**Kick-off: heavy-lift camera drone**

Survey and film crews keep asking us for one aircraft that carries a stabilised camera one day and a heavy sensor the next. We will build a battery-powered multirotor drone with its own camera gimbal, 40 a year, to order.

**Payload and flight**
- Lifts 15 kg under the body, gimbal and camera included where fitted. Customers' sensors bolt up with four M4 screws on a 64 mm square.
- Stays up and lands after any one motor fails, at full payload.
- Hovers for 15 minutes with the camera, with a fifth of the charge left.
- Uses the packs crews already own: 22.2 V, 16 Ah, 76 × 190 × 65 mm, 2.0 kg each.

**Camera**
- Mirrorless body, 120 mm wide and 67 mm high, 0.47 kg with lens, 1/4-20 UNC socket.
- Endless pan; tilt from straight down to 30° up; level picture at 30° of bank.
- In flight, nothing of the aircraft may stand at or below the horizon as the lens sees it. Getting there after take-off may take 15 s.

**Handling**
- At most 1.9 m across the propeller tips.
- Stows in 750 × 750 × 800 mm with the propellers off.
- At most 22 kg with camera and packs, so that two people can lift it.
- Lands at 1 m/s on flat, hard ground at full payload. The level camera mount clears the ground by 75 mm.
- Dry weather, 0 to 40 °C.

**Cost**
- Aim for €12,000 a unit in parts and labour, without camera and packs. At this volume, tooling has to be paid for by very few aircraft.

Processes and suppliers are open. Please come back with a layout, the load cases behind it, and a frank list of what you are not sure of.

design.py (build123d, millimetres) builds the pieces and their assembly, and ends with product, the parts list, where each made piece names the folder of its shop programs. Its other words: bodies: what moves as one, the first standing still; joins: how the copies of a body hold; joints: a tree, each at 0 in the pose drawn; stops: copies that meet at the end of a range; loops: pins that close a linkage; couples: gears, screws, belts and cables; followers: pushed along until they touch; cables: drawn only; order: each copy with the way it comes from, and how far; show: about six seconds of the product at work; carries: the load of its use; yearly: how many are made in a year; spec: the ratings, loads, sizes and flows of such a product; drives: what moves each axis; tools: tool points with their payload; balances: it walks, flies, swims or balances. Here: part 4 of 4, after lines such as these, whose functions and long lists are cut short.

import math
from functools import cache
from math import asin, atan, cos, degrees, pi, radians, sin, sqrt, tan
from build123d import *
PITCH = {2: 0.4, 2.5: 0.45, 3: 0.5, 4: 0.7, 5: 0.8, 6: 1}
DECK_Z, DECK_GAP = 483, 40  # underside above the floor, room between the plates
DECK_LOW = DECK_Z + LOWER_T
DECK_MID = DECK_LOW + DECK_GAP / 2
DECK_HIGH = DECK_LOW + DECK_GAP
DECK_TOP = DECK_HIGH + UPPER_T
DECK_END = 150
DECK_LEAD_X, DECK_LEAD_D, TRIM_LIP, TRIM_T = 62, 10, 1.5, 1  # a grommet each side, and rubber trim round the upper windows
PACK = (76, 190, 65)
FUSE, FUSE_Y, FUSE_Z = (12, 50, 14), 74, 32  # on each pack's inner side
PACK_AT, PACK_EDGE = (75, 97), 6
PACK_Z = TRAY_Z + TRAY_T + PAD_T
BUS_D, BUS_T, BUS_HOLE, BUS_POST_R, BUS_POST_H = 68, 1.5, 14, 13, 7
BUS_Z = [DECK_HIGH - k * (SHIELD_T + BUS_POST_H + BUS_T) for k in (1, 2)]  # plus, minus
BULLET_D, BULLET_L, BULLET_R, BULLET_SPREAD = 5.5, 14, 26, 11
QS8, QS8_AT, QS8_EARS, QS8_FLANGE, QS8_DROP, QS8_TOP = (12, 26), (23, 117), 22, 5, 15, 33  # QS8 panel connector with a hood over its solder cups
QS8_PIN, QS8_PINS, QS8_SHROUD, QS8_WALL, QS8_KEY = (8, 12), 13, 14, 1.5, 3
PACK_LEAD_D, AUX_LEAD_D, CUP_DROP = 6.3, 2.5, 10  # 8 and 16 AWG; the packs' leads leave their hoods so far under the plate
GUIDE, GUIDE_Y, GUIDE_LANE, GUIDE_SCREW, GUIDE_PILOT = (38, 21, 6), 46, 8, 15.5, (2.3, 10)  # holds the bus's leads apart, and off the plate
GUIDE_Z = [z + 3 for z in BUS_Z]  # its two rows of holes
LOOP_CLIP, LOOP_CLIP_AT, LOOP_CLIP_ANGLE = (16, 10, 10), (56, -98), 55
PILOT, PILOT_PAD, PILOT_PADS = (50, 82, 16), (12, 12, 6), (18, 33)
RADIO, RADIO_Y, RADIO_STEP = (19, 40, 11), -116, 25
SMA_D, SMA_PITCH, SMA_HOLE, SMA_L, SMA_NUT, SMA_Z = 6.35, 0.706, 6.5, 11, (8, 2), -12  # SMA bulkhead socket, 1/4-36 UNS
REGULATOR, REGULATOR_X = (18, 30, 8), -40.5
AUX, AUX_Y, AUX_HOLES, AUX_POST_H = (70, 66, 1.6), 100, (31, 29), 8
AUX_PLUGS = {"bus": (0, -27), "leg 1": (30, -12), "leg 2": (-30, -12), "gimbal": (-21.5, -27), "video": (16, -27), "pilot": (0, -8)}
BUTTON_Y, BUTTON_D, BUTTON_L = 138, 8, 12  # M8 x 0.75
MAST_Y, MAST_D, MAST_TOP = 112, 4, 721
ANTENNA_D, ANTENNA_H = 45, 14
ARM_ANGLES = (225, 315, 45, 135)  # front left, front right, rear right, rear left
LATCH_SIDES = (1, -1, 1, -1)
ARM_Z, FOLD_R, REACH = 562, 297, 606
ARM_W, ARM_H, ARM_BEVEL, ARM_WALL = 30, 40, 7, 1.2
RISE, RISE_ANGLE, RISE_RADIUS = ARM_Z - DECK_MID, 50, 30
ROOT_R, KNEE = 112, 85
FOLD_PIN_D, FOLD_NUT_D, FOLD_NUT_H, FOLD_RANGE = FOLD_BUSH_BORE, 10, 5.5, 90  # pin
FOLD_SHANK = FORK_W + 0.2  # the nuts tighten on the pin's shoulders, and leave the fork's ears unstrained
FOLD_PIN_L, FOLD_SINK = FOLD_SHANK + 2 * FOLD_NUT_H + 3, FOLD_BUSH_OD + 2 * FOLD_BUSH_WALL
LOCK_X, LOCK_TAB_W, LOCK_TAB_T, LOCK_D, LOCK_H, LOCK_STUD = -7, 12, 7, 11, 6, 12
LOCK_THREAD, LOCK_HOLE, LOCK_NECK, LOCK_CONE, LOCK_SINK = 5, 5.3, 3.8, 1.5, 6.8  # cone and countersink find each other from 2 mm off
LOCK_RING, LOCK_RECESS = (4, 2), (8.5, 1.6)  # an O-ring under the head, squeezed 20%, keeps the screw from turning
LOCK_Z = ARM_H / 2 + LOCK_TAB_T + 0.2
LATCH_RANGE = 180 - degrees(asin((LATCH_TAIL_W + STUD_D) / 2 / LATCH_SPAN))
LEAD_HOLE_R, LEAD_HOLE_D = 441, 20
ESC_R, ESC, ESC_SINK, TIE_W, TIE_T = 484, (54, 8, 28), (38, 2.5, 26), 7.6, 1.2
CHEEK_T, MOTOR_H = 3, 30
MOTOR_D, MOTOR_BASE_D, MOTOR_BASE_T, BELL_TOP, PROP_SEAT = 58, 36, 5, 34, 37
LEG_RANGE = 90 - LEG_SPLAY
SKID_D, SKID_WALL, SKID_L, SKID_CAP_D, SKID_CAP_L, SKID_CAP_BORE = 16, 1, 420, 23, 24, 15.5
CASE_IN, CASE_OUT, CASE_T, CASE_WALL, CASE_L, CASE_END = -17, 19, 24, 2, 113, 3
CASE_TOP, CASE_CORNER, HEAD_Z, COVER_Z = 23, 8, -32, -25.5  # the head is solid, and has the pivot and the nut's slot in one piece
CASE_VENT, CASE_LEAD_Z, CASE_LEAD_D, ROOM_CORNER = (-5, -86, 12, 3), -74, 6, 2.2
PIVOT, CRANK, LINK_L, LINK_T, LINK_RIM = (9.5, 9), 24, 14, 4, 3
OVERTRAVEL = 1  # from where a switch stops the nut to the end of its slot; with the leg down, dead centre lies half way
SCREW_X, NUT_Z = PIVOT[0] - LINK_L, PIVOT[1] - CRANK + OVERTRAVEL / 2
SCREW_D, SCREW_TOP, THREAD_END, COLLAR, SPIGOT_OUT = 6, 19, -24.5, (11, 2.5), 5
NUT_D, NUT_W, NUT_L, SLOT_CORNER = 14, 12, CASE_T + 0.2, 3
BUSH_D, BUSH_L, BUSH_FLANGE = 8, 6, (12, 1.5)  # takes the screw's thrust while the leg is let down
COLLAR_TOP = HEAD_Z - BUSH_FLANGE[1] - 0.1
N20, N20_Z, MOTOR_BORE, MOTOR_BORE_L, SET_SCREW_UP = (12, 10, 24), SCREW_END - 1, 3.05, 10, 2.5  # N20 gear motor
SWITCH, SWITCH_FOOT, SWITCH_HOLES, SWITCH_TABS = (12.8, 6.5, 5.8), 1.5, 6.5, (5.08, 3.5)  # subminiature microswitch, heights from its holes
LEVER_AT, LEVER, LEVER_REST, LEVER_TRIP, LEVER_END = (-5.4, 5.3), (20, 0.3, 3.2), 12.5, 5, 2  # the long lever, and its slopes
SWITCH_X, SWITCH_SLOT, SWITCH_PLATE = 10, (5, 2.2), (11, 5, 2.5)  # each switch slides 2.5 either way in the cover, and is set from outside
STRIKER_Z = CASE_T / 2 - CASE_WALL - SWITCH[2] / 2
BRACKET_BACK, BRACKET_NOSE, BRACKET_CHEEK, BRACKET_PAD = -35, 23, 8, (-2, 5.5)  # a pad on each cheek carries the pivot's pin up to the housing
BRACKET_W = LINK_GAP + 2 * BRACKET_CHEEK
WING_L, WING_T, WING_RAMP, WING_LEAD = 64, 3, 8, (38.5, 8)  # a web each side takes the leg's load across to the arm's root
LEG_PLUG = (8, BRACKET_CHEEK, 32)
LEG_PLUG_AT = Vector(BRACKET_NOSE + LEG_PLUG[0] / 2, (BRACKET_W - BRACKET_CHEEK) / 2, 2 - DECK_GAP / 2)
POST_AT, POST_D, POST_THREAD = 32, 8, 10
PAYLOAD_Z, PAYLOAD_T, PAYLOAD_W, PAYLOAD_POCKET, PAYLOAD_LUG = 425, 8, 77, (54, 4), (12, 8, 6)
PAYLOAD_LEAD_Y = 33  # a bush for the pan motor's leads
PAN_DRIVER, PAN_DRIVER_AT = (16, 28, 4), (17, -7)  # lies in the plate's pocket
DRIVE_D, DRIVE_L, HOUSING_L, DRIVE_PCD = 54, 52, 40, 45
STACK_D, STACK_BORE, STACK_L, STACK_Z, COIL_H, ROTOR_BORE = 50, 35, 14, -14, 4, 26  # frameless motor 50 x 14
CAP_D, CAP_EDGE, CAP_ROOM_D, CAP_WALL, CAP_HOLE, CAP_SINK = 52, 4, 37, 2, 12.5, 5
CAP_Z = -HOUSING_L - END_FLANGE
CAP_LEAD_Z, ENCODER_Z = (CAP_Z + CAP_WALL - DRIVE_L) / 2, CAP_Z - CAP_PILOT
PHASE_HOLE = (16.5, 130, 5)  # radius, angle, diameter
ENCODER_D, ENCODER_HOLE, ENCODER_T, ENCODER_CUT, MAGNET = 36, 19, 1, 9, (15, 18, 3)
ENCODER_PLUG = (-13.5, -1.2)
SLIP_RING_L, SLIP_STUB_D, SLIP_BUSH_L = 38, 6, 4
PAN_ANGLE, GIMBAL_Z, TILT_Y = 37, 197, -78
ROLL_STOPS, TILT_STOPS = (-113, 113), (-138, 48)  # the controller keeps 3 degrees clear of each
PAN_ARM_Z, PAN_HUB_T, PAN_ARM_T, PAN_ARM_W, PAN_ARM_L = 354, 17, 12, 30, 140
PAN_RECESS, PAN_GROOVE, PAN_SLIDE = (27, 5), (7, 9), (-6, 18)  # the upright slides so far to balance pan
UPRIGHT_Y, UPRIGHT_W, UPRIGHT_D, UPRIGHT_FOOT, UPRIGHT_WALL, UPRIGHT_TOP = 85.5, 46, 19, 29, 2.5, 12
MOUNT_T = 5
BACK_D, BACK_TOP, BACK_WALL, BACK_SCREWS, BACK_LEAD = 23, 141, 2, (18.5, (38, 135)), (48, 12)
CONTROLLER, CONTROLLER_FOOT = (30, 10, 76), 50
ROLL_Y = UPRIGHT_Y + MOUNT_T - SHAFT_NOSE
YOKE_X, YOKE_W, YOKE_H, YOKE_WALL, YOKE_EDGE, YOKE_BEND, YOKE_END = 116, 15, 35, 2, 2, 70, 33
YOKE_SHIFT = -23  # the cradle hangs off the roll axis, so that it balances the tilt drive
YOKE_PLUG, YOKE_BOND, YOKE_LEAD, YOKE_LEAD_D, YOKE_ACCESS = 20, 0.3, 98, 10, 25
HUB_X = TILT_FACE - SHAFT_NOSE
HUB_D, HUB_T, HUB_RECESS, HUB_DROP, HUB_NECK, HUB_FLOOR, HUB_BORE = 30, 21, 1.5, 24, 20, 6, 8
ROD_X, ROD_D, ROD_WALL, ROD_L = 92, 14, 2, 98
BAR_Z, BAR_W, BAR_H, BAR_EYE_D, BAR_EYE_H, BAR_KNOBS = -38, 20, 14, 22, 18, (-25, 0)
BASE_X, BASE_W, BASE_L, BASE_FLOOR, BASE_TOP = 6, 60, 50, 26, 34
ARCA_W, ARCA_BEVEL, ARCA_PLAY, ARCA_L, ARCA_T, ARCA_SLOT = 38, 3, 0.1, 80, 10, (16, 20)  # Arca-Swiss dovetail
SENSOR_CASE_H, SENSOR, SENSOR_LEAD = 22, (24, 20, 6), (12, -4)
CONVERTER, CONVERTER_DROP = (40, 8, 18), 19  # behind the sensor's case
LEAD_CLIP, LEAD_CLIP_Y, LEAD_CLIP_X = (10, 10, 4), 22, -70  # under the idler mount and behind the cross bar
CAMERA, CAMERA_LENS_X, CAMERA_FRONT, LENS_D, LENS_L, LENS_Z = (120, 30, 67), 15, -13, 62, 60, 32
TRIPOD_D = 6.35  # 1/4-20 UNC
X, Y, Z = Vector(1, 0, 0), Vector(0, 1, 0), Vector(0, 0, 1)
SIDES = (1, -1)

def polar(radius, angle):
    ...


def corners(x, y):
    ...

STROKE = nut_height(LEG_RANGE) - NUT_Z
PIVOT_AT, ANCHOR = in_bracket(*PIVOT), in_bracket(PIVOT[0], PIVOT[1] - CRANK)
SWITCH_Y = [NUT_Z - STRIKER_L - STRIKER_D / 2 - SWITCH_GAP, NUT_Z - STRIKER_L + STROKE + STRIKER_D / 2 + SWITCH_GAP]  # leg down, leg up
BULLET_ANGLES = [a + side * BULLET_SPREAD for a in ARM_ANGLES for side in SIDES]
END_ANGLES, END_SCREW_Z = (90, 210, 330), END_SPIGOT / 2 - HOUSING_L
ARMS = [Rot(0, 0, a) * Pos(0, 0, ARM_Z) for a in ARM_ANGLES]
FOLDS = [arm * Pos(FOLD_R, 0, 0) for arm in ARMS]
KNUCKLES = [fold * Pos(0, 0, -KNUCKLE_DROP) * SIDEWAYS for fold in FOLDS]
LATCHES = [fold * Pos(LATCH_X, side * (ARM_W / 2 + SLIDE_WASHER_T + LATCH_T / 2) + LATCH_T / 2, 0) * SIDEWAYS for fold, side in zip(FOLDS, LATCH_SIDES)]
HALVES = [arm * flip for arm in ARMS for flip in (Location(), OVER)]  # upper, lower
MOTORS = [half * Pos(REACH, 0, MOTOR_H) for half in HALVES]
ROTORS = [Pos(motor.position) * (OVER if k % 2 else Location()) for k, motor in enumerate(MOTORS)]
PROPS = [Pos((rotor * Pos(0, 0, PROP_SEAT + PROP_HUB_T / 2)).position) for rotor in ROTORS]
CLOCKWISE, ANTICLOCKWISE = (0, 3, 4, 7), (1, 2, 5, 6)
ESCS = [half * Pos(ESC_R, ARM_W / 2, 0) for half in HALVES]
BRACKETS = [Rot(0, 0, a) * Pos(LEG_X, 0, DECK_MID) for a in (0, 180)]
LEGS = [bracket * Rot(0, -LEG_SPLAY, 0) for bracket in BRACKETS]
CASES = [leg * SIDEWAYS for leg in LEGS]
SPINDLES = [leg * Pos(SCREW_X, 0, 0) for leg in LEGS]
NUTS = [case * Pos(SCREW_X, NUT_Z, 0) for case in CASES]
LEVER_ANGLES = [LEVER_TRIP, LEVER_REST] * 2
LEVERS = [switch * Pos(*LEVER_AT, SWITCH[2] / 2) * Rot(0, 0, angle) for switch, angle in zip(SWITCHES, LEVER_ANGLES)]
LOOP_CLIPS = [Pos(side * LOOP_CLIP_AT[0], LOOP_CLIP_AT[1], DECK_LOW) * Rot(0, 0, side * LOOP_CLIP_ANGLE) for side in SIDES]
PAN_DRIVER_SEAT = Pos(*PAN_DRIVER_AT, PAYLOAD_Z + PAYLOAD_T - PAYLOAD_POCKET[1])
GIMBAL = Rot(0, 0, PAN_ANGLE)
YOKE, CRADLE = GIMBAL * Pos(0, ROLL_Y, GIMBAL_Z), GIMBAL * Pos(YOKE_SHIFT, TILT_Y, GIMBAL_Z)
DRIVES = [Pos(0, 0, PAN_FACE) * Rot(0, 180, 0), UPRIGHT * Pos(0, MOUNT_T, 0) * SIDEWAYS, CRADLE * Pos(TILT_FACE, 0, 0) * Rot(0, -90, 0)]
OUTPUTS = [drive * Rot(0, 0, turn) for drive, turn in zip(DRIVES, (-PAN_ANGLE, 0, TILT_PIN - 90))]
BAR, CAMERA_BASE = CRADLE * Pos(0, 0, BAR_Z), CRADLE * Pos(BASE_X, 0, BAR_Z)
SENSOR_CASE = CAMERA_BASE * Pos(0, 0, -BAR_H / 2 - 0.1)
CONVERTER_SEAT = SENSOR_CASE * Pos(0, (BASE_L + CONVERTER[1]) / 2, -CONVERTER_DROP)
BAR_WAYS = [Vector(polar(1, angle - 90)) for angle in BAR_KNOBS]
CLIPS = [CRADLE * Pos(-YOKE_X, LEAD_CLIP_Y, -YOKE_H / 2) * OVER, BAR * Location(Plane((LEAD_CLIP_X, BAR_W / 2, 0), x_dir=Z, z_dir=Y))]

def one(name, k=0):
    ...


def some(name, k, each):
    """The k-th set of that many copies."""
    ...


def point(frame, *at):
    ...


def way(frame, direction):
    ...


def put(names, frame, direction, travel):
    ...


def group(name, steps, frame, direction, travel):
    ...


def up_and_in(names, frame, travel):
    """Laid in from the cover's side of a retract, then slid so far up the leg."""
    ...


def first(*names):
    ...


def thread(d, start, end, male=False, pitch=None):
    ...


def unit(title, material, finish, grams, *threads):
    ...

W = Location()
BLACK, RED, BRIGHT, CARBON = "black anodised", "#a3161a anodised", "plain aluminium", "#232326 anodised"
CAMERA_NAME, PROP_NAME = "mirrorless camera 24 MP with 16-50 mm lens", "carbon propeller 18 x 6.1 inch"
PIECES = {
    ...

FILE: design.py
    "Gimbal sensor": unit("inertial sensor module, 5 V 0.1 W", "FR4 in a case", "black plastic", 4),
    **{name: unit(f"knurled thumb screw M4 x {length}, low, head 16 x 3.5", "aluminium", RED, grams, thread(4, (0, 0, 0), (0, 0, -length), True))
       for name, length, grams in (("Bar knob", 8, 2.1), ("Base knob", 16, 2.4), ("Hood knob", 40, 3.2))},
    "Camera screw": unit("camera screw 1/4-20 UNC x 9.5", "stainless steel", "stainless steel", 4.5, thread(TRIPOD_D, (0, 0, 0), (0, 0, -9.5), True, 1.27)),
    "Camera body": unit(CAMERA_NAME, "magnesium and plastics", "#c9c7c2 paint", 340, thread(TRIPOD_D, (0, 0, 0), (0, 0, 6), pitch=1.27)),
    "Camera grip": unit(CAMERA_NAME, "PC", "#2c2c28 plastic", 60),
    "Camera lens": unit(CAMERA_NAME, "glass and plastics", "#303032 plastic", 68),
}
PIECES["Fold pin"]["threads"] = [thread(4, (0, 0, side * FOLD_SHANK / 2), (0, 0, side * FOLD_PIN_L / 2), True) for side in SIDES]
PIECES["Safety screw"]["threads"] = [thread(LOCK_THREAD, (0, 0, -LOCK_RING[1]), (0, 0, -LOCK_STUD), True)]
PIECES["Arm hinge"]["threads"] = [thread(LOCK_THREAD, (LOCK_X, 0, LOCK_Z - LOCK_RECESS[1]), (LOCK_X, 0, LOCK_Z - LOCK_TAB_T))]
PIECES["Lead screw"]["threads"] = [thread(SCREW_D, (0, 0, THREAD_END), (0, 0, SCREW_TOP), True)]
PIECES["Trunnion nut"]["threads"] = [thread(SCREW_D, (0, -NUT_D / 2, 0), (0, NUT_D / 2, 0))]

# "glue" is epoxy in tubes and shells, retaining compound on bearings, bushes and motor rings, and double-sided tape under electronics, fuses, pads and the antenna
bodies, joins, joints, stops, loops, couples, followers, drives, cables = {"frame": ["Lower plate-1"]}, [], [], [], [], [], [], [], []


def hinge(name, carrier, frame, axis, span=None, **more):
    joints.append({"name": name, "type": "hinge", "on": carrier, "moves": name, "at": point(frame), "axis": way(frame, axis), **({"range": span} if span else {}), **more})


def on(body, frame, *stations):
    """A stretch of cable that a body carries: points in a frame, each with the cable's direction there."""
    return [[body, point(frame, *at), way(frame, Vector(to).normalized())] for at, to in stations]


def cable(d, colour, *stretches):
    cables.append({"d": d, "finish": {"red": "#c0281e plastic", "black": "black rubber"}[colour], "through": [station for stretch in stretches for station in stretch]})


def propeller(m):
    return one("Propeller CW", CLOCKWISE.index(m)) if m in CLOCKWISE else one("Propeller CCW", ANTICLOCKWISE.index(m))


def motor(m):
    return [one("Motor base", m), one("Motor stator", m), *some("Motor bearing", m, 2)]


def gimbal_stator(k):
    return [one(name, k) for name in ("Drive housing", "Drive stator", "Drive windings", "Front bearing outer ring", "Rear bearing outer ring", "Bearing plate", "Phase lead bush", "Encoder board", "Drive cap", "Cap lead bush")] + some("Housing screw", k, 3)


def gimbal_rotor(k):
    return [one(name, k) for name in ("Drive shaft", "Drive rotor", "Front bearing inner ring", "Rear bearing inner ring", "Encoder magnet")]


root_steps, arm_steps, leg_steps, prop_steps = [], [], [], []
for k, frame in enumerate(ARMS):
    arm, lock, latch, side = f"arm {k + 1}", f"safety screw {k + 1}", f"latch {k + 1}", LATCH_SIDES[k]
    shells, tube, pair = [one("Root shell right", k), one("Root shell left", k)], one("Arm tube", k), (2 * k, 2 * k + 1)
    band = [one("Marker band", k)] * (k < 2)
    bodies[arm] = [one(name, k) for name in ("Arm hinge", "Latch stud", "Latch washer", "Latch spring", "Arm tube", "Arm tip", "Controller tie")] + band
    for name, each in (("Fold bush", 2), ("Tube screw", 4), ("Motor cheek", 2), ("Cheek screw", 4), ("Seat screw", 8), ("Motor plate", 2), ("Motor screw", 8), ("Speed controller", 2), ("Controller heat sink", 2), ("Arm grommet", 2)):
        bodies[arm] += some(name, k, each)
    bodies[lock], bodies[latch] = [one("Safety screw", k), one("Safety ring", k)], [one("Fold latch", k)]
    joins += [[*shells, "glue"], *[[shell, one("Root hinge", k), "glue"] for shell in shells], [one("Arm hinge", k), tube, "glue"], [one("Arm tip", k), tube, "glue"],
              *[[one("Fold bush", m), one("Arm hinge", k), "press"] for m in pair], [one("Controller tie", k), tube, "tie"], *[[b, tube, "glue"] for b in band], *[[one("Speed controller", m), tube, "glue"] for m in pair]]
    joins += [[one("Arm grommet", m), tube, "press"] for m in pair]
    hinge(arm, "frame", KNUCKLES[k], -Z, [0, FOLD_RANGE], after={latch: 90, lock: 7 * 360}, holds_by=[one("Fold latch", k), one("Catch stud", k)])
    hinge(latch, arm, LATCHES[k], -Z, [0, round(LATCH_RANGE, 1)], holds_by=[one("Latch spring", k), one("Fold latch", k)])
    joints.append({"name": lock, "type": "screw", "on": arm, "moves": lock, "at": point(FOLDS[k], LOCK_X, 0, LOCK_Z), "axis": [0, 0, 1], "pitch": PITCH[LOCK_THREAD],
                   "range": [0, 360 * LOCK_STUD / PITCH[LOCK_THREAD]], "comes_out": True})
    stops += [{"joint": arm, "at": at, "between": [one("Arm hinge", k), one("Root hinge", k)]} for at in (0, FOLD_RANGE)]
    stops += [{"joint": latch, "at": at, "between": [one("Fold latch", k), one("Catch stud", k)]} for at in (0, round(LATCH_RANGE, 1))]
    steps = [first(tube), put(one("Arm tip", k), frame, X, 30), *group(f"arm hinge {k + 1}", [first(one("Arm hinge", k)), *[put(one("Fold bush", m), frame, s * Y, 15) for m, s in zip(pair, SIDES)]], frame, -X, 30)]
    steps += [put(some("Tube screw", 2 * k + j, 2), frame, s * Y, 12) for j, s in enumerate(SIDES)] + [{"put": [b], "in_place": "wound"} for b in band]
    for j, s in enumerate(SIDES):
        steps += [put(one("Motor cheek", 2 * k + j), frame, s * Y, 15), put(some("Cheek screw", 2 * k + j, 2), frame, s * Y, 15)]
    for m in pair:
        rotor = f"rotor {m + 1}"
        bodies[arm] += motor(m)
        bodies[rotor] = [one("Motor bell", m), propeller(m), one("Propeller cap", m), *some("Propeller screw", m, 2)]
        hinge(rotor, arm, PROPS[m], -Z if m in CLOCKWISE else Z)
        # 60 and 85 A at 460 KV; the four coaxial pairs then lift 320 and 460 N, against 303 N with the full payload
        drives.append({"joint": rotor, "by": [one("Motor stator", m), one("Motor bell", m)], "rated": 1.2, "peak": 1.72, "speed": 50000, "brake": False})
        steps += group(f"motor {m + 1}", [first(*motor(m), one("Motor bell", m)), put(one("Motor plate", m), MOTORS[m], -Z, 15), put(some("Motor screw", m, 4), MOTORS[m], -Z, 15)], MOTORS[m], Z, 20)
        steps += [put(one("Arm grommet", m), ESCS[m], Y, 10), put([one("Speed controller", m), one("Controller heat sink", m)], ESCS[m], Y, 15)]
        prop_steps += [put(name, ROTORS[m], Z, 20) for name in (propeller(m), one("Propeller cap", m), some("Propeller screw", m, 2))]
    steps += [put(some("Seat screw", 2 * k + j, 4), frame, s * Y, 15) for j, s in enumerate(SIDES)] + [{"put": [one("Controller tie", k)], "in_place": "tied"}]
    root_steps += group(f"root {k + 1}", [first(shells[0]), put(one("Root hinge", k), frame, Y, 35), put(shells[1], frame, Y, 20), put(some("Seam screw", k, 4), frame, Y, 25),
                                          *[put(one("Shell screw", 2 * k + j), frame, s * Y, 12) for j, s in enumerate(SIDES)]], W, Z, 30)
    root_steps.append(put(some("Root screw", k, 4), W, -Z, 15))
    arm_steps += [*group(arm, steps, frame, X, 40), put(one("Fold pin", k), frame, Y, 30), put(one("Fold nut", 2 * k), frame, -Y, 12), put(one("Fold nut", 2 * k + 1), frame, Y, 12),
                  *group(lock, [first(one("Safety screw", k)), put(one("Safety ring", k), W, -Z, 15)], W, Z, 15), put(one("Latch washer", k), frame, side * Y, 10),
                  *[put(one(name, k), frame, side * Y, 15) for name in ("Fold latch", "Latch spring", "Latch stud", "Catch stud")]]

for k, frame in enumerate(LEGS):
    leg, nut, link, screw = f"leg {k + 1}", f"nut {k + 1}", f"link {k + 1}", f"lead screw {k + 1}"
    case, tee, pair = one("Retract housing", k), one("Skid tee", k), (2 * k, 2 * k + 1)
    bodies[leg] = [one(name, k) for name in ("Retract housing", "Retract cover", "Retract grommet", "Thrust bush", "Thrust plate", "Thrust bearing housing washer", "Pivot sleeve", "Retract motor",
                                             "Leg tube", "Leg bolt", "Leg nut", "Skid tee", "Skid")]
    for name, each in (("Motor pad", 2), ("Cover screw", 4), ("Pinch screw", 2), ("Skid cap", 2), ("End switch", 2), ("Switch plate", 2), ("Switch screw", 4), ("Leg set screw", 4)):
        bodies[leg] += some(name, k, each)
    bodies[screw] = [one(name, k) for name in ("Lead screw", "Hub set screw", "Retract motor shaft", "Thrust bearing shaft washer")]
    bodies[nut], bodies[link] = [one("Trunnion nut", k), one("Striker wire", k)], some("Retract link", k, 2)
    joins += [[one("Thrust bush", k), case, "glue"], [one("Pivot sleeve", k), case, "glue"], [one("Retract grommet", k), case, "press"],
              *[[one("Motor pad", m), seat, "glue"] for m, seat in zip(pair, (one("Retract cover", k), case))], [one("Wing grommet", k), one("Leg bracket", k), "press"], [one("Leg plug", k), one("Leg bracket", k), "glue"],
              [*bodies[nut], "glue"], [tee, one("Leg tube", k), "clamp"], [tee, one("Skid", k), "glue"], *[[cap, one("Skid", k), "press"] for cap in some("Skid cap", k, 2)]]
    hinge(leg, "frame", CASES[k] * Pos(*PIVOT, 0), Z, [0, LEG_RANGE], lifted=True)
    ends = [-OVERTRAVEL, round(STROKE + OVERTRAVEL, 2)]
    joints.append({"name": nut, "type": "slide", "on": leg, "moves": nut, "at": point(NUTS[k]), "axis": way(frame, Z), "range": ends})
    hinge(link, nut, NUTS[k], Z)
    hinge(screw, leg, SPINDLES[k] * Pos(0, 0, HEAD_Z), -Z)
    loops.append({"between": [link, "frame"], "at": point(BRACKETS[k], ANCHOR[0], 0, ANCHOR[1]), "axis": [0, 1, 0]})
    # The screw drives the nut, 27 turns a stroke; the pair is listed from the nut's side
    couples.append({"follows": screw, "drive": nut, "ratio": 360 / PITCH[SCREW_D], "between": [one("Lead screw", k), one("Trunnion nut", k)]})
    stops += [{"joint": nut, "at": at, "between": [one("Trunnion nut", k), case]} for at in ends]
    for m in pair:
        lever = f"switch lever {m + 1}"
        bodies[lever] = [one("End switch lever", m)]
        hinge(lever, leg, LEVERS[m], -Z, [LEVER_ANGLES[m] - LEVER_REST, LEVER_ANGLES[m] - LEVER_END])
        followers.append({"joint": lever, "between": [one("End switch lever", m), one("Striker wire", k)], "toward": -1})
    # 0.08 N m on the greased screw gives 145 N, and 1.8 N m at 45 degrees of lift, where the lever is least; the driver's limit gives twice that
    drives.append({"joint": leg, "by": [one("Retract motor", k), one("Retract motor shaft", k)], "rated": 1.8, "peak": 3.6, "speed": 6, "brake": True})
    foot = [first(tee), put(one("Skid", k), frame, Y, SKID_L), *[put(one("Skid cap", 2 * k + j), frame, s * Y, 30) for j, s in enumerate(SIDES)],
            put(one("Leg tube", k), frame, Z, 55), put(some("Pinch screw", k, 2), frame, -Y, 20)]
    cover = [first(one("Retract cover", k)), put(one("Motor pad", pair[0]), frame, Y, 10), *[put([one("End switch", m), one("End switch lever", m)], frame, Y, 10) for m in pair],
             put(some("Switch plate", k, 2), frame, Y, 10), put(some("Switch screw", k, 4), frame, -Y, 15)]
    spindle = [first(one("Lead screw", k)), put([one(f"Thrust bearing {race} washer", k) for race in ("shaft", "housing")], frame, -Z, 20)]
    leg_steps += group(leg, [
        first(case), put(one("Retract grommet", k), frame, X, 10), put(one("Pivot sleeve", k), frame, Y, 30), up_and_in(one("Thrust bush", k), frame, BUSH_L + 1), put(one("Trunnion nut", k), frame, -Y, 35),
        {"group": screw, "steps": spindle}, up_and_in("@" + screw, frame, SCREW_TOP - COLLAR_TOP + 1), put(one("Thrust plate", k), frame, -Y, 25),
        up_and_in([one("Retract motor", k), one("Retract motor shaft", k)], frame, 10.5), put(one("Hub set screw", k), frame, -Y, 15), put(one("Motor pad", pair[1]), frame, -Y, 25), up_and_in(one("Striker wire", k), frame, 10),
        *group(f"cover {k + 1}", cover, frame, -Y, 20), put(some("Cover screw", k, 4), frame, -Y, 12), *[put(one("Retract link", m), frame, -s * Y, 10) for m, s in zip(pair, SIDES)],
        *group(f"foot {k + 1}", foot, frame, -Z, 35), put(one("Leg bolt", k), frame, -Y, 35), put(one("Leg nut", k), frame, Y, 10),
        *[put(some("Leg set screw", 2 * k + j, 2), frame, -s * Y, 10) for j, s in enumerate(SIDES)]], BRACKETS[k], X, 60)
    leg_steps += [put(one("Leg pin", k), frame, -Y, 55), put(one("Pin clip", k), W, Z, 10),
                  *[put(one(name, m), frame, s * Y, 15) for m, s in zip(pair, SIDES) for name in ("Anchor pin", "Keeper screw")],
                  put(one("Wing grommet", k), BRACKETS[k], -X, 10), put(one("Leg plug", k), BRACKETS[k], X, 10)]

bodies["pan"] = [*gimbal_rotor(0), "Slip ring rotor-1", "Slip ring bush-1", "Pan arm-1", *some("Pan hub screw", 0, 4), "Pan hood-1", "Hood knob-1", "Hood screw-1", "Upright-1", *some("Upright screw", 0, 2), "Gimbal controller-1",
                 "Upright cover-1", *some("Back screw", 0, 4), *gimbal_stator(1), *some("Cap screw", 0, 3), *some("Face screw", 0, 4), "Cap grommet-1"]
bodies["roll"] = [*gimbal_rotor(1), "Stop pin-1", "Roll arm-1", *some("Roll hub screw", 0, 4), "Access plug-1", "Roll arm grommet-1", "Sensor grommet-1", *some("Mount screw", 0, 2), "Tilt mount-1", "Idler mount-1",
                  "Idler bearing outer ring-1", "Lead clip-1", *gimbal_stator(2), *some("Cap screw", 1, 3), *some("Face screw", 1, 4), "Cap plug-1"]
DECK_BOXES = ["Backup regulator-1", "Control receiver-1", "Telemetry radio-1", "Video transmitter-1"]
CAMERA_PARTS = ["Camera body-1", "Camera grip-1", "Camera lens-1"]
bodies["tilt"] = [*gimbal_rotor(2), "Stop pin-2", "Idler bearing inner ring-1", "Idler axle-1", "Axle washer-1", "Axle screw-1", *some("Cradle screw", 0, 6), *some("Base knob", 0, 3), *some("Sensor case screw", 0, 4),
                  *[copy for name in ("Cradle hub", "Cradle rod", "Rod plug", "Bar knob") for copy in some(name, 0, 2)],
                  "Cross bar-1", "Lead clip-2", "Camera base-1", "Sensor case-1", "Gimbal sensor-1", "Video converter-1", *some("Hub lead bush", 0, 2), "Camera plate-1", *some("Plate stop screw", 0, 2), "Camera screw-1", *CAMERA_PARTS]
for k, (name, carrier, axis, span, speed) in enumerate((("pan", "frame", -Z, None, 200), ("roll", "pan", Z, list(ROLL_STOPS), 100), ("tilt", "roll", Z, list(TILT_STOPS), 100))):
    hinge(name, carrier, DRIVES[k], axis, span)
    drives.append({"joint": name, "by": [one("Drive stator", k), one("Drive rotor", k)], "rated": 0.42, "peak": 1.2, "speed": speed, "brake": False})
    joins += [[one(a, k), one(b, k), how] for a, b, how in (
        ("Drive stator", "Drive housing", "glue"), ("Drive rotor", "Drive shaft", "glue"), ("Encoder magnet", "Drive shaft", "glue"), ("Encoder board", "Bearing plate", "glue"),
        ("Phase lead bush", "Bearing plate", "glue"), ("Cap lead bush", "Drive cap", "glue"), ("Front bearing outer ring", "Drive housing", "glue"), ("Rear bearing outer ring", "Bearing plate", "glue"),
        ("Front bearing inner ring", "Drive shaft", "glue"), ("Rear bearing inner ring", "Drive shaft", "glue"))]
stops += [{"joint": name, "at": at, "between": [one("Stop pin", k), mount]} for k, (name, mount, span) in enumerate((("roll", "Upright-1", ROLL_STOPS), ("tilt", "Tilt mount-1", TILT_STOPS))) for at in span]
joins += [["Slip ring-1", "Drive cap-1", "glue"], *[["Slip ring bush-1", other, "glue"] for other in ("Slip ring rotor-1", "Drive shaft-1")], *[[one("Stop pin", k), one("Drive shaft", k + 1), "press"] for k in range(2)],
          ["Plate lead bush-1", "Payload plate-1", "glue"], ["Cap grommet-1", "Drive cap-2", "press"], ["Cap plug-1", "Drive cap-3", "press"], ["Access plug-1", "Roll arm-1", "press"],
          ["Gimbal controller-1", "Upright-1", "glue"], ["Tilt mount-1", "Roll arm-1", "glue"], ["Idler mount-1", "Roll arm-1", "glue"],
          *[[grommet, "Roll arm-1", "press"] for grommet in ("Roll arm grommet-1", "Sensor grommet-1")], ["Lead clip-1", "Idler mount-1", "glue"], ["Lead clip-2", "Cross bar-1", "glue"],
          ["Video converter-1", "Sensor case-1", "glue"], *[[bush, "Cradle hub-1", "glue"] for bush in some("Hub lead bush", 0, 2)], ["Pan driver-1", "Payload plate-1", "glue"],
          *[[guard, "Upper plate-1", "press"] for name in ("Window trim", "Deck grommet") for guard in some(name, 0, 2)], *[[clip, "Lower plate-1", "glue"] for clip in some("Loop clip", 0, 2)],
          ["Gimbal sensor-1", "Sensor case-1", "glue"], ["Mast-1", "Mast foot-1", "glue"], ["Mast-1", "Mast head-1", "glue"], ["Satellite antenna-1", "Mast head-1", "glue"],
          *[[one("Pack fuse", k), one("Flight pack", k), "glue"] for k in range(4)], *[[box, "Lower plate-1", "glue"] for box in DECK_BOXES],
          *[[pad, other, "glue"] for pad in some("Autopilot damper", 0, 4) for other in ("Upper plate-1", "Autopilot-1")],
          *[[socket, one("Bus plate", k), "solder"] for k in range(2) for socket in some("Bullet socket", k, len(BULLET_ANGLES))],
          *[[one(a, k), one(b, k), how] for k in range(2) for a, b, how in (("Grip pad", "Battery tray", "glue"), ("Cradle rod", "Cradle hub", "glue"), ("Rod plug", "Cradle rod", "glue"))],
          *[[one("Pack plug", k), one("Pack socket", k), "press"] for k in range(4)],
          *[[one("Pack strap", k), other, "tie"] for k in range(8) for other in (one("Flight pack", k // 2), one("Battery tray", k // 4))]]


def drive_steps(k):
    frame = DRIVES[k]
    front, rear = ([one(f"{end} bearing {race} ring", k) for race in ("outer", "inner")] for end in ("Front", "Rear"))
    return [first(one("Drive housing", k)), put(front, frame, -Z, 45), put(one("Drive shaft", k), frame, -Z, 55),
            put([one(name, k) for name in ("Drive stator", "Drive windings", "Drive rotor")], frame, -Z, 40),
            *group(f"bearing plate {k + 1}", [first(one("Bearing plate", k)), put(rear, frame, Z, 15), put(one("Phase lead bush", k), frame, Z, 15)], frame, -Z, 15),
            *[put(one("Housing screw", 3 * k + j), frame, Vector(polar(1, a)), 12) for j, a in enumerate(END_ANGLES)],
            put(one("Encoder magnet", k), frame, -Z, 10), put(one("Encoder board", k), frame, -Z, 10),
            *group("slip ring", [first("Slip ring-1", "Slip ring rotor-1"), put("Slip ring bush-1", frame, Z, 10)], frame, -Z, 45) * (k == 0),
            put(one("Drive cap", k), frame, -Z, 20), put(one("Cap lead bush", k), frame, Y, 15),
            *([put(some("Cap screw", k - 1, 3), frame, -Z, 18), put(("Cap grommet-1", "Cap plug-1")[k - 1], frame, -Z, 10), put(one("Stop pin", k - 1), OUTPUTS[k], Y, 12)] if k else [])]


G = GIMBAL
yoke_steps = [
    first("Roll arm-1"), put("Roll arm grommet-1", G, X, 10), put("Sensor grommet-1", G, -Z, 10),
    put(["Tilt mount-1", "Idler mount-1"], G, -Y, 30), put("Mount screw-1", G, X, 15), put("Mount screw-2", G, -X, 15), put("Lead clip-1", G, -Z, 10)]
cradle_steps = [
    *group("tilt drive", drive_steps(2), G, X, 20), put(some("Face screw", 1, 4), G, -X, 15), put("Cradle hub-1", G, -X, 15), put(some("Cradle screw", 0, 3), G, -X, 30),
    put("Hub lead bush-1", G, -X, 25), put("Hub lead bush-2", G, -X, 12),
    put(["Idler bearing outer ring-1", "Idler bearing inner ring-1"], G, -X, 20), put("Idler axle-1", G, X, 15), put("Axle washer-1", G, -X, 15), put("Axle screw-1", G, -X, 20),
    put("Cradle hub-2", G, X, 15), put(some("Cradle screw", 1, 3), G, X, 30), put(some("Cradle rod", 0, 2), W, -Z, 25)]
bar_steps = [
    first("Cross bar-1"), put("Lead clip-2", G, Y, 10), put("Camera base-1", W, Z, 25), put(some("Base knob", 0, 2), G, -Y, 25),
    *group("sensor", [first("Sensor case-1"), put("Gimbal sensor-1", W, Z, 25)], W, -Z, 15), put(some("Sensor case screw", 0, 4), W, -Z, 30), put("Video converter-1", G, Y, 10)]
gimbal_steps = [
    *drive_steps(0), put("Payload plate-1", W, Z, 15), put("Plate lead bush-1", W, Z, 15), put(some("Pan drive screw", 0, 3), W, Z, 25), put("Pan driver-1", W, Z, 10),
    put("Pan arm-1", W, -Z, 15), put(some("Pan hub screw", 0, 4), W, -Z, 20),
    *group("upright", [first("Upright-1"), put("Gimbal controller-1", G, Y, 25), put("Upright cover-1", G, Y, 25), put(some("Back screw", 0, 4), G, Y, 30),
                       *group("roll drive", drive_steps(1), G, Y, 45), put(some("Face screw", 0, 4), G, -Y, 15)], W, -Z, 15),
    put(some("Upright screw", 0, 2), W, Z, 25), put("Pan hood-1", W, Z, 20), put(["Hood knob-1", "Hood screw-1"], W, Z, 45),
    *group("roll arm", yoke_steps, G, -Y, 20), put(some("Roll hub screw", 0, 4), G, -Y, 25), put("Access plug-1", G, -Y, 10), *cradle_steps,
    *group("cross bar", bar_steps, W, -Z, 110), *[put(one("Bar knob", j), G, BAR_WAYS[j], 15) for j in range(2)], put(some("Rod plug", 0, 2), W, -Z, 15)]

top_steps = [
    first("Upper plate-1"), put(some("Window trim", 0, 2), W, Z, 10), put(some("Deck grommet", 0, 2), W, Z, 10), put(some("Lead guide", 0, 2), W, -Z, 10), put(some("Guide screw", 0, 4), W, Z, 12),
    put(some("Tray post", 0, 8), W, Z, 10), put(some("Tray screw", 0, 8), W, -Z, 10),
    put(some("Pack socket", 0, 4), W, Z, 15), put(some("Socket screw", 0, 8), W, -Z, 15), put(some("Bus screw", 0, 3), W, Z, 30),
    *[step for k in range(2) for step in (put(one("Bus shield", k), W, -Z, 30), put(some("Bus insulator", k, 3), W, -Z, 30),
                                             *group(f"bus {k + 1}", [first(one("Bus plate", k)), put(some("Bullet socket", k, len(BULLET_ANGLES)), W, Z, 10)], W, -Z, 25))],
    put(some("Bus nut", 0, 3), W, -Z, 10), put("Arming button-1", W, Z, 20), put("Button nut-1", W, -Z, 15), put("Mast foot-1", W, Z, 10), put("Mast screw-1", W, -Z, 15)]
order = [
    first("Lower plate-1"), *root_steps, put(some("Leg bracket", 0, 2), W, Z, 20), put(some("Bracket screw", 0, 12), W, -Z, 15), *leg_steps,
    put(some("Deck spacer", 0, 4), W, Z, 15), put(some("Spacer screw", 0, 4), W, -Z, 15), put(some("Payload isolator", 0, 4), W, Z, 15), put(some("Isolator screw", 0, 4), W, -Z, 15),
    put(DECK_BOXES, W, Z, 20), put(some("Loop clip", 0, 2), W, Z, 10), *group("payload posts", [first("Isolator plate-1"), put(some("Payload post", 0, 4), W, -Z, 10), put(some("Post screw", 0, 4), W, Z, 15)], W, Z, 75),
    put(some("Isolator washer", 0, 4), W, Z, 10), put(some("Isolator top screw", 0, 4), W, Z, 15),
    *group("upper deck", top_steps, W, Z, 100), put(some("Root screw", 1, 16), W, Z, 15), put(some("Bracket screw", 1, 12), W, Z, 15), put(some("Spacer screw", 1, 4), W, Z, 15),
    put("Nose plate-1", W, -Y, 25), put(some("End plate screw", 0, 4), W, -Y, 15),
    *group("auxiliary board", [first("Auxiliary board-1"), put(some("Board spacer", 0, 4), W, -Z, 10), put(some("Board screw", 0, 4), W, Z, 10)], W, Y, 90), put(some("Board screw", 1, 4), W, -Z, 10),
    *group("tail", [first("Tail plate-1"), put(some("Aerial socket", 0, 3), W, -Y, 15), put(some("Aerial nut", 0, 3), W, Y, 15)], W, Y, 25), put(some("End plate screw", 1, 4), W, Y, 15),
    put(["Control aerial-1", "Telemetry aerial-1", "Video aerial-1"], W, Y, 10), *arm_steps,
    put(some("Autopilot damper", 0, 4), W, Z, 10), put("Autopilot-1", W, Z, 20), put("Mast-1", W, Z, 20), put("Mast head-1", W, Z, 15), put("Satellite antenna-1", W, Z, 15),
    put(some("Battery tray", 0, 2), W, Z, 20), put(some("Tray screw", 1, 8), W, Z, 12), put(some("Grip pad", 0, 2), W, Z, 10),
    *group("gimbal", gimbal_steps, W, -Z, 20), *[{"put": [one("Payload screw", k)], "path": [[0, 0, -23], [2 * x, 0, 0]]} for k, (x, _) in enumerate(corners(POST_AT, POST_AT))],
    *group("camera", [first(*CAMERA_PARTS), put("Camera plate-1", W, -Z, 15), put(["Camera screw-1", "Plate stop screw-2"], W, -Z, 20)], G, -Y, 80), put("Plate stop screw-1", W, -Z, 12), put("Base knob-3", G, X, 18),
    put(some("Flight pack", 0, 4), W, Z, 20), put(some("Pack fuse", 0, 4), W, Z, 40), {"put": some("Pack strap", 0, 8), "in_place": "tied"}, *prop_steps, put(some("Pack plug", 0, 4), W, Z, 100)]

# Supply rails
#   22.2 V bus: four 6S packs in parallel, each through a 175 A fuse, 8 AWG leads and a plug of 150 A, 300 A peak (the isolator), soldered to the two bus plates;
#     about 160 A in a hover as drawn, 340 A with the full payload, 680 A at full throttle
#   22.2 V auxiliary: 16 AWG from the bus plates to the auxiliary board, which fuses three branches apart, so that none can take another down:
#     gimbal, 15 A fuse, XT30 plug and 16 AWG, 13 A with all three motors at their peak; 12 V converter, 2 A fuse; 5 V converter, 1.5 A fuse
#   5 V backup: a fused regulator on leads of its own from the bus plates, to the autopilot's second inlet
#   5 V on the gimbal: 1 A from its controller, for the encoders, the inertial sensor and the video converter
#   The packs have no cut-off, which would drop the aircraft: the autopilot reads the bus through the auxiliary board's divider and lands at 3.5 V a cell
# Loads and signals
#   rotor motors (60 A rated, 85 A peak): a speed controller each (100 A), 12 AWG from 100 A bullets on the bus plates, three phase leads, a pulse lead from the autopilot; no brake or encoder
#   retract motors: 12 V from a bridge each on the auxiliary board, limited to 0.43 A, through the leg's plug; a stroke takes 12 s
#   end switches: two a leg, through the same plug to the autopilot, which stops that leg's motor 1 mm before the nut's stop, and so knows that it is up or down
#   pan motor (1.7 A rated, 5 A peak, three 22 AWG wires) and its Hall encoder: the pan driver on the payload plate, which the gimbal controller commands over CAN
#   roll and tilt motors (the same), their encoders and the inertial sensor: the gimbal controller in the upright
# slip ring, 24 ways of 2 A: supply 2 x 9 (9 A at the peak), CAN 2, the autopilot's commands 2
# camera: on its own cell; an HDMI lead and a trigger lead to the video converter
#   autopilot: 5 V from either inlet; it feeds the receiver, the telemetry radio, the satellite receiver and the compass
#   receiver, telemetry radio and video transmitter (12 V): a coaxial lead each to its aerial on the tail plate
#   arming button: an input of the autopilot, which cuts the pulses to all speed controllers
# Ways of the leads inside the frame
PILOT_END, PILOT_Z = PILOT[1] / 2, DECK_TOP + PILOT_PAD[2] + PILOT[2] / 2
BULLET_END, BULLET_Z = polar(BULLET_R + BULLET_L, BULLET_SPREAD), [z + BUS_T + BULLET_D / 2 for z in BUS_Z]
POLES = ("red", "black")
ARM_LEADS = [("red", 4.4, 2.25, -14.5, 2.3), ("black", 4.4, 6.75, -12.5, -2.3), ("black", 1.8, 4.5, -10.5, 5.6)]  # colour, diameter over its braided sleeve, lane, height at the fold, height elsewhere
WAVE_FROM, WAVE_L, WAVE_H, SPARE_LOOPS = 8, 27, 25, (29, -35)


def aux_plug(name, shift=0.0):
    return (AUX_PLUGS[name][0] + shift, AUX_Y + AUX_PLUGS[name][1], DECK_LOW + AUX_POST_H + AUX[2]), Z


def through_arm(k, side, lane, low, lift, spare=0):
    """From a root's mouth to the speed controller on that side. The leads cross the fold on the floor of the bore,
    where folding takes 26 mm at most; the wave in the tube pays out 35, and springs back. A lead's spare length stands in a loop over or under the arm."""
    y, slope, middle = side * 4.5, Vector(X).rotate(Axis.Y, -RISE_ANGLE), ROOT_R + KNEE + RISE / 2 / tan(radians(RISE_ANGLE))
    root = on("frame", ARMS[k], ((ROOT_R, y, lift - RISE), X), ((ROOT_R + KNEE - 16, y, lift - RISE), X), ((middle - lift * slope.Z, y, lift * slope.X - RISE / 2), slope),
              ((FOLD_R - 42, y, lift - 1), X), ((FOLD_R - WAVE_FROM, side * lane, low), X))
    wave = [((FOLD_R + WAVE_FROM + n * WAVE_L, side * lane, z), X) for n, z in enumerate((low, low + WAVE_H, low, low + WAVE_H, lift))]
    flank, near = side * (ARM_W + ESC[1]) / 2, ESC_R - ESC[0] / 2
    loop = [((LEAD_HOLE_R + 1, flank + side * 8, lift + spare / 3), (-0.1, 0, spare)), ((near - 2, flank + side * 3, spare), X), ((near + 13, flank, side * ESC[2] / 2), -side * Z)]
    return root + on(f"arm {k + 1}", ARMS[k], *wave, ((LEAD_HOLE_R, side * (ARM_W - ARM_WALL) / 2, lift), (1, side * 1.2, 0)), *loop if spare else [((near, flank, lift), X)])


for k, frame in enumerate(ARMS):
    sx, sy = (1 if v > 0 else -1 for v in polar(1, ARM_ANGLES[k]))
    for j, side in enumerate(SIDES):
        for (colour, d, *lane), z in zip(ARM_LEADS, BULLET_Z):
            cable(d, colour, on("frame", frame, ((BULLET_END[0], side * BULLET_END[1], z - ARM_Z), (BULLET_END[0], side * BULLET_END[1], 0)), ((74, side * 8, z - ARM_Z - 1.5), (1, -side * 0.1, -0.15))), through_arm(k, side, *lane))
        cable(1.8, "black", on("frame", W, ((sx * (17 + 3 * j), sy * PILOT_END, PILOT_Z), (0, sy, 0)), ((sx * (22 + 3 * j), sy * 68, DECK_TOP), (sx * 0.5, sy * 0.4, -1)), ((sx * 50, sy * (69 - 4 * j), 520), (sx, 0, -0.1))),
              through_arm(k, side, *ARM_LEADS[2][2:], spare=SPARE_LOOPS[j]))
        for n in range(3):
            cable(3, "black", on(f"arm {k + 1}", HALVES[2 * k + j], ((ESC_R + ESC[0] / 2, (ARM_W + ESC[1]) / 2, 2 + 3.4 * n), X), ((REACH - 68, 19, 15 + 4 * n), (1, 0, 0.75)),
                                 ((REACH - 44, 11 - 3.6 * n, MOTOR_H + 0.8 * n), (1, -0.55, 0.25)), ((REACH - MOTOR_BASE_D / 2 - 2, 3.4 - 3.4 * n, MOTOR_H + 2.6), X)))
    for colour, z, row, shift in zip(POLES, BUS_Z, GUIDE_Z, (1, -1)):
        flank, high = PACK_AT[0] - PACK[0] / 2, PACK_Z + FUSE_Z + FUSE[2] / 2 - 5 * (1 - shift)
        beside = [((sx * (flank - FUSE[0] / 2), sy * (FUSE_Y + end * FUSE[1] / 2), high), sy * Y) for end in (-1, 1)]
        leaving = [((sx * flank, sy * 14, high), (-sx * 0.8, sy, 0)), beside[0]]
        across = [beside[1], ((0, sy * (138 + 6 * shift), high + 6 + 5 * sx), -sx * X), ((-sx * QS8_AT[0], sy * QS8_AT[1] + sy * shift * QS8_PINS / 2, DECK_TOP + QS8_TOP), -Z)]
        for stretch in (leaving, across) if colour == "red" else (leaving + across,):
            cable(PACK_LEAD_D, colour, on("frame", W, *stretch))
        cup, lap = DECK_HIGH - CUP_DROP, z + BUS_T + PACK_LEAD_D / 2
        if colour == "red" and sy < 0:  # these loop out beside the nose plate
            below = on("frame", W, ((sx * (QS8_AT[0] + QS8[0] / 2), -QS8_AT[1] - QS8_PINS / 2, cup), sx * X), ((sx * 60, -130, 513), (sx, 0, -0.3)), ((sx * 77, -119, 499), (-sx * 0.1, 0.8, -0.6)))
            below += on("frame", LOOP_CLIPS[sx < 0], *[((0, end * LOOP_CLIP[1] / 2, LOOP_CLIP[2] / 2), Y) for end in (-1, 1)]) + on("frame", W, ((sx * 23, -73, 511), (-sx * 0.9, 0.8, 0.8)))
        else:
            inward = [((sx * 21.5, sy * 90, row + 2.5), (-sx * 0.7, -sy, -0.3))] * (colour == "black") + [((sx * 10.5, sy * (73 + 3 * shift), row), (-sx * 0.2, -sy, 0))]
            below = on("frame", W, ((sx * (QS8_AT[0] - shift * PACK_LEAD_D / 2), sy * (QS8_AT[1] - QS8[1] / 2), cup), -sy * Y), *inward)
        held = [((sx * GUIDE_LANE, sy * (GUIDE_Y + end * GUIDE[2] / 2), row), -sy * Y) for end in SIDES]
        cable(PACK_LEAD_D, colour, below, on("frame", W, *held, *[((sx * GUIDE_LANE, sy * y, lap), -sy * Y) for y in (BUS_D / 2 - 1, BULLET_R)]))

for colour, z, row, shift in zip(POLES, BUS_Z, GUIDE_Z, (-2, 2)):
    cable(AUX_LEAD_D, colour, on("frame", W, aux_plug("bus", shift), ((0, 58, row), -Y), ((0, GUIDE_Y - GUIDE[2] / 2, row), -Y), ((0, BUS_D / 2 - 2, z + BUS_T + AUX_LEAD_D / 2), -Y)))
    edge, up = REGULATOR_X - REGULATOR[0] / 2, (z + BUS_T + 0.9 - DECK_LOW - 4) / 2
    cable(1.8, colour, on("frame", W, ((edge, shift, DECK_LOW + 4), -X), ((edge - up, shift, DECK_LOW + 4 + up), Z), ((edge, shift, DECK_LOW + 4 + 2 * up), X), ((4 - BUS_D / 2, shift, DECK_LOW + 4 + 2 * up), X)))
cable(2, "black", on("frame", W, ((REGULATOR_X - REGULATOR[0] / 2, -12, DECK_LOW + 4), -X), ((-DECK_LEAD_X - 2, -11, 503), Z), *[((-DECK_LEAD_X, -2, z), Z) for z in (DECK_HIGH - 2, DECK_TOP + 2)],
                     ((-50, -6, PILOT_Z - 1), (1, -0.2, 0.1)), ((-PILOT[0] / 2, -10, PILOT_Z), X)))
cable(3, "black", on("frame", W, aux_plug("pilot"), ((0, 78, DECK_TOP), (0, -0.7, 1)), ((0, PILOT_END, PILOT_Z), -Y)))
cable(2, "black", on("frame", W, aux_plug("video"), ((17, 63, 505), -Y), ((22, 44, 493), (0.2, -1, -0.4)), ((RADIO_STEP, 20, DECK_LOW + 5), -Y), ((RADIO_STEP, RADIO_Y + RADIO[1] / 2, DECK_LOW + 5), -Y)))
for x, lane in ((-RADIO_STEP, -2), (0, 2)):
    cable(2, "black", on("frame", W, ((x, RADIO_Y + RADIO[1] / 2, DECK_LOW + 5), Y), ((lane, -72, 512), (0, 0.4, 1)), ((lane, -PILOT_END, PILOT_Z), Y)))
for k in (-1, 0, 1):
    x, low = k * RADIO_STEP, DECK_LOW + 2
    cable(1.8, "black", on("frame", W, ((x, RADIO_Y + RADIO[1] / 2, low), Y), ((x, AUX_Y + 26, low), Y), ((x, DECK_END - 8, DECK_MID + SMA_Z), Y)))
cable(1.8, "black", on("frame", W, ((0, BUTTON_Y, DECK_TOP - 12), -Z), ((1, BUTTON_Y - 9, 506), -Y), ((4, 98, 510), (0, -1, 0.5)), ((4, 78, DECK_TOP), (0, -0.8, 1)), ((4, PILOT_END, PILOT_Z), -Y)))
for j, (upper, lower) in enumerate(((12, 18), (16, 13))):
    cable(2.8, "black", on("frame", W, ((17, MAST_Y - 4 + 6 * j, MAST_TOP - ANTENNA_H), (0.3, 0, -1)), ((upper, MAST_Y - 5 + 6 * j, 668), -Z), ((lower, 101, 605), (0, -0.2, -1)),
                           ((13 - 4 * j, 76, 555), (0, -0.8, -0.7)), ((12 - 4 * j, PILOT_END, PILOT_Z), -Y)))


def to_leg_plug(k, lane, rise):
    """Through the bracket's wing, and along its cheek."""
    y, top = WING_LEAD[0] + lane, LEG_PLUG_AT.Z + LEG_PLUG[2] - 5 + rise
    return on("frame", BRACKETS[k], ((BRACKET_BACK - 3, y, rise), X), ((BRACKET_BACK + WING_T + 3, y, rise), X), ((LEG_PLUG_AT.X - 10, y - 3, top), X), ((LEG_PLUG_AT.X + lane, BRACKET_W / 2, top), -Y))


def from_leg_plug(k, lane, rise):
    """Past the leg's pivot in a loop of 130 mm, of which lifting takes 100, and in through the housing's grommet."""
    return on("frame", BRACKETS[k], (LEG_PLUG_AT + Vector(-rise, lane, 0), -Z)) + on(
        f"leg {k + 1}", LEGS[k], ((42 - rise, 18 + lane, -47), (1, -0.1, -0.7)), ((72 - rise, 9 + lane, -69), (0, -0.6, -1)), ((55, lane, CASE_LEAD_Z + rise), -X), ((CASE_OUT - CASE_WALL - 2, lane, CASE_LEAD_Z + rise), -X))


for k, side in enumerate(SIDES):
    leg, terminals = f"leg {k + 1}", N20_Z - N20[2] - 3
    for lane, end in ((0.72, 0), (-0.72, 1)):
        across = [((-84 + lane, 10, 492), -Y)] * (side < 0)
        board = on("frame", W, aux_plug(leg, side * lane), ((side * 40, 79 + lane, 504), (side, -0.8, 0)), ((side * 62, 60 + lane, 490), (side, -1, 0)), *across)
        cable(1.4, "black", board, to_leg_plug(k, lane, -0.72))
        cable(1.4, "black", from_leg_plug(k, lane, -0.72), on(leg, CASES[k], ((SCREW_X + 9 - 6 * end, terminals - 4 - 2 * end, 0), -X), ((SCREW_X + 4 - 8 * end, terminals, 0), Y)))
        x, y = side * DECK_LEAD_X + lane, 1.5
        pilot = on("frame", W, ((side * PILOT[0] / 2, 4 + lane, PILOT_Z), side * X), ((side * 50, 3 + lane, PILOT_Z - lane), side * X), *[((x, y, z), -Z) for z in (DECK_TOP + 2, DECK_HIGH - 2)],
                   ((side * 80, side * 22 + lane, DECK_MID + 2), (side * 0.7, side, -0.2)))
        cable(1.3, "black", pilot, to_leg_plug(k, lane, 0.72))
        up = 2 * end - 1
        tab = SWITCH_Y[end] + up * (SWITCH_FOOT + SWITCH_TABS[1])
        under = [((SWITCH_X + 2 * up + 0.5, y, -3), up * Y) for y in (CASE_LEAD_Z + up * 8, tab)]
        cable(1.3, "black", from_leg_plug(k, lane, 0.72), on(leg, CASES[k], *under, ((SWITCH_X, tab + up * 5, 2), Z), ((SWITCH_X, tab, STRIKER_Z), -up * Y)))

DRIVER_TOP = PAN_DRIVER[2]
cable(4.5, "black", on("frame", W, aux_plug("gimbal"), ((-20, 64, 502), (0.3, -1, -0.5)), ((-13, 60, 484), (0.4, -0.15, -1)), ((-1, 45, 467), (0.4, -0.8, -0.5)), ((12, 14, 453), (0.2, -0.9, -0.4))),
      on("frame", PAN_DRIVER_SEAT, ((1, 2, DRIVER_TOP), -Z)))
cable(4, "black", on("frame", PAN_DRIVER_SEAT, ((3, -11, DRIVER_TOP), Z)), on("frame", W, ((10, -9, 445), (-1, 1, 0)), ((1, 0, PAYLOAD_Z + 6), -Z), ((1, 0, PAYLOAD_Z), -Z)))
for lane, stations in ((1, [((5, -PILOT_END, PILOT_Z), -Y), ((5, -80, DECK_TOP), (0, -0.3, -1)), ((3, -72, DECK_Z), (0, 0.4, -1))]),
                       (-1, [((RADIO_STEP - 5, RADIO_Y + RADIO[1] / 2, DECK_LOW + 5), Y), ((9, -78, DECK_Z), (-0.3, 0.8, -0.6))])):
    cable(2, "black", on("frame", W, *stations, ((2 + lane, -42, 461), (0, 0.8, -0.55)), ((lane - 1, -15, 447), (-0.1, 0.7, -0.7)), ((1.1 * lane - 2, -3.5, PAYLOAD_Z), -Z)))
GROOVE_Z, CONTROLLER_Y, CONTROLLER_Z = PAN_ARM_Z + PAN_GROOVE[1] / 2, UPRIGHT_Y + UPRIGHT_WALL + CONTROLLER[1], GIMBAL_Z + CONTROLLER_FOOT
cable(4.5, "black", on("pan", G, ((0, 0, PAYLOAD_Z - SLIP_RING_L - 1 - SLIP_BUSH_L), -Z), ((0, 0, GROOVE_Z + 14), -Z), ((0, 14, GROOVE_Z), Y), ((0, CONTROLLER_Y - 15, GROOVE_Z), Y), ((0, CONTROLLER_Y - 1, GROOVE_Z - 14), -Z),
                       ((0, CONTROLLER_Y + 24, CONTROLLER_Z + 60), -Z), ((0, CONTROLLER_Y, CONTROLLER_Z + 40), -Y)))
PHASE_LANES, ENCODER_LANE, VIDEO_LANES, SENSOR_LANE = [(-1.4, 1.1), (0, 1.7), (1.4, 1.1)], (1.1, -0.9), [(-1.5, -0.5), (-0.7, -1.7)], (-2.9, 0.4)  # places in the bundle
LEAD_Y = ROLL_Y - YOKE_LEAD


def from_controller(x, z):
    """Out through the upright's cover."""
    return on("pan", G, ((x, CONTROLLER_Y, CONTROLLER_Z + 4 + z), Y), ((x, UPRIGHT_Y + UPRIGHT_D + BACK_D, GIMBAL_Z + BACK_LEAD[0] + z), Y))


def into_cap(k, body, x, z):
    return on(body, DRIVES[k], ((x, CAP_D / 2, CAP_LEAD_Z + z), -Y), ((x, CAP_ROOM_D / 2, CAP_LEAD_Z + z), -Y))


def to_windings(k, body, n):
    out = Vector(polar(1, PHASE_HOLE[1]))
    bush = out * PHASE_HOLE[0] + Vector(polar(0.8, 120 * n))
    return on(body, DRIVES[k], ((-5.5, 14 - 1.4 * n, CAP_LEAD_Z - 0.5), -X), (bush + Z * CAP_Z, Z), (bush + Z * (CAP_Z + 5), Z), (bush + out * 3 + Z * (STACK_Z - STACK_L - COIL_H + 1), out + Z))


def to_encoder(k, body):
    """Into the side of its plug."""
    return on(body, DRIVES[k], ((-ENCODER_PLUG[0], ENCODER_CUT / 2 - 1, ENCODER_Z - ENCODER_T - 1.5), -Y))


def along_roll_arm(side, up, across):
    """Round the roll drive, through its hollow shaft, where rolling twists the loose leads over 60 mm, and along one leg of the roll arm."""
    rear, middle, z = UPRIGHT_Y + MOUNT_T + DRIVE_L, ROLL_Y - YOKE_W / 2 - side * across, GIMBAL_Z + up
    leg = YOKE_SHIFT + side * YOKE_X - across
    return from_controller(-across, 2 - up) + on("pan", G, ((-across, rear + 19 - up, GIMBAL_Z + 22), -Z), ((-across, rear + 2, z), -Y)) + on(
        "roll", G, ((-across, ROLL_Y + 1, z), -Y), ((side * 9 - across, middle, z), side * X), ((leg - side * YOKE_BEND, middle, z), side * X), ((leg, middle - YOKE_BEND, z), -Y))


def to_tilt_drive(x, z):
    """Out of the roll arm's side, behind the drive."""
    wall = YOKE_SHIFT + YOKE_X + YOKE_W / 2
    return along_roll_arm(1, x, z) + on("roll", G, ((wall, LEAD_Y - z, GIMBAL_Z + x), X), ((wall + 23 - z, LEAD_Y - 11 - z, GIMBAL_Z + x), (1, -1, 0))) + into_cap(2, "roll", x, z)


for n, (x, z) in enumerate([*PHASE_LANES, ENCODER_LANE]):
    over_plate = on("frame", PAN_DRIVER_SEAT, ((-x - 5, 10 + z, DRIVER_TOP), Z)) + on(
        "frame", DRIVES[0], ((x - 5, 18, z - DRIVE_L - 19), (0.4, 1, 0)), *[((x, PAYLOAD_LEAD_Y - z, -DRIVE_L - up), Z) for up in (PAYLOAD_T, 1)])
    for k, (body, lead) in enumerate((("frame", over_plate + into_cap(0, "frame", x, z)), ("pan", from_controller(x, -3 - z) + into_cap(1, "pan", x, z)), ("roll", to_tilt_drive(x, z)))):
        if n < len(PHASE_LANES):
            cable(1.3, "black", lead, to_windings(k, body, n))
        else:
            cable(2, "black", lead, to_encoder(k, body))
# The converter's two leads run through the tilt shaft, so that tilting only twists them
PORT, CONVERTER_END = Vector(BASE_X + CAMERA[0] / 2 - CAMERA_LENS_X, ARCA_SLOT[0], BAR_Z + BASE_FLOOR + ARCA_T + 33), CONVERTER[0] / 2
for lane, shift in zip(VIDEO_LANES, (-0.7, 0.7)):
    cable(1.3, "black", to_tilt_drive(*lane), on("roll", DRIVES[2], ((shift, 6.5, CAP_LEAD_Z - 1.3), -Y), ((shift, 0, CAP_Z + 1), Z)),
          on("tilt", CRADLE, ((HUB_X - HUB_T, 0, shift), -X), ((HUB_X - HUB_T - 11 - shift, 8, shift - 9), (0, 1, -1)), ((68 - shift, 24, -44), (-0.3, 0.2, -1))), on("tilt", CONVERTER_SEAT, ((CONVERTER_END, 0, 4 + shift), -X)))
cable(3, "black", on("tilt", CRADLE, (PORT, X), (PORT + Vector(19, -2, 12), X), (PORT + Vector(32, -4, -2), (0, 0.2, -1)), ((75, 24, -15), (-0.2, 0.2, -1))), on("tilt", CONVERTER_SEAT, ((CONVERTER_END, 0, 9), -X)))
cable(1.5, "black", on("tilt", CRADLE, (PORT - Z * 12, X), (PORT + Vector(14, 4, -26), -Z), ((58, 27, -32), (-0.5, 0.2, -1))), on("tilt", CONVERTER_SEAT, ((CONVERTER_END, 0, 14), -X)))
# The sensor's lead hangs in a loop of 110 mm between its two clips, which are never more than 70 apart
CLIP_END = Vector(0, LEAD_CLIP[1] / 2, 0)
CLIP_WAY = Vector(0, 0, LEAD_CLIP[2] / 2)
cable(2, "black", along_roll_arm(-1, *SENSOR_LANE),
      on("roll", CRADLE, ((-YOKE_X, LEAD_Y - TILT_Y + 7, -7), (0, -1, -0.8)), ((-YOKE_X, LEAD_Y - TILT_Y, -YOKE_H / 2), (0, -0.3, -1)), ((-YOKE_X, LEAD_Y - TILT_Y - 12, -YOKE_H / 2 - 6), -Y)),
      on("roll", CLIPS[0], (CLIP_WAY - CLIP_END, Y), (CLIP_WAY + CLIP_END, Y), ((-3, 19, 16), Z)),
      on("tilt", BAR, ((-YOKE_X + 8, 9, -30), X), ((-ROD_X - 2, 16, -14), (0.3, 0, 1))), on("tilt", CLIPS[1], (CLIP_WAY - CLIP_END, Y), (CLIP_WAY + CLIP_END, Y)),
      on("tilt", SENSOR_CASE, ((-BASE_W / 2, *SENSOR_LEAD), X), ((-SENSOR[0] / 2, 5, 6 - SENSOR_CASE_H), (1, 0, -0.5))))


def flying(turns, **axes):
    return {**{f"rotor {m + 1}": 360 * turns for m in range(len(ROTORS))}, **axes}


product = {
    "name": "Coaxial octocopter camera drone",
    "yearly": 40,
    "pieces": PIECES, "bodies": bodies, "joins": joins, "joints": joints, "stops": stops, "loops": loops, "couples": couples, "followers": followers, "drives": drives, "cables": cables, "order": order,
    "balances": True,
    # The rated 15 kg hang on the payload plate, and include gimbal and camera where these are fitted
    "tools": [{"on": "Payload plate-1", "at": [0, 0, PAYLOAD_Z], "payload_kg": 15}],
    "carries": [{"on": ["Payload plate-1"], "newtons": 150}],
    "show": [
        {"move": flying(2), "seconds": 1, "steady": True},
        {"move": flying(6, **{"leg 1": LEG_RANGE, "leg 2": LEG_RANGE}), "seconds": 1.5, "steady": True},
        {"move": flying(10, pan=-120, tilt=-70, roll=60), "seconds": 1.5, "steady": True},
        {"move": flying(14, pan=60, tilt=25, roll=-60), "seconds": 1.5, "steady": True},
        {"move": flying(18, pan=0, tilt=0, roll=0, **{"leg 1": 0, "leg 2": 0}), "seconds": 1.5, "steady": True}],
    "spec": {"grams": 16400, "size": [1314, None, MAST_TOP], "volts": 22.2},
}
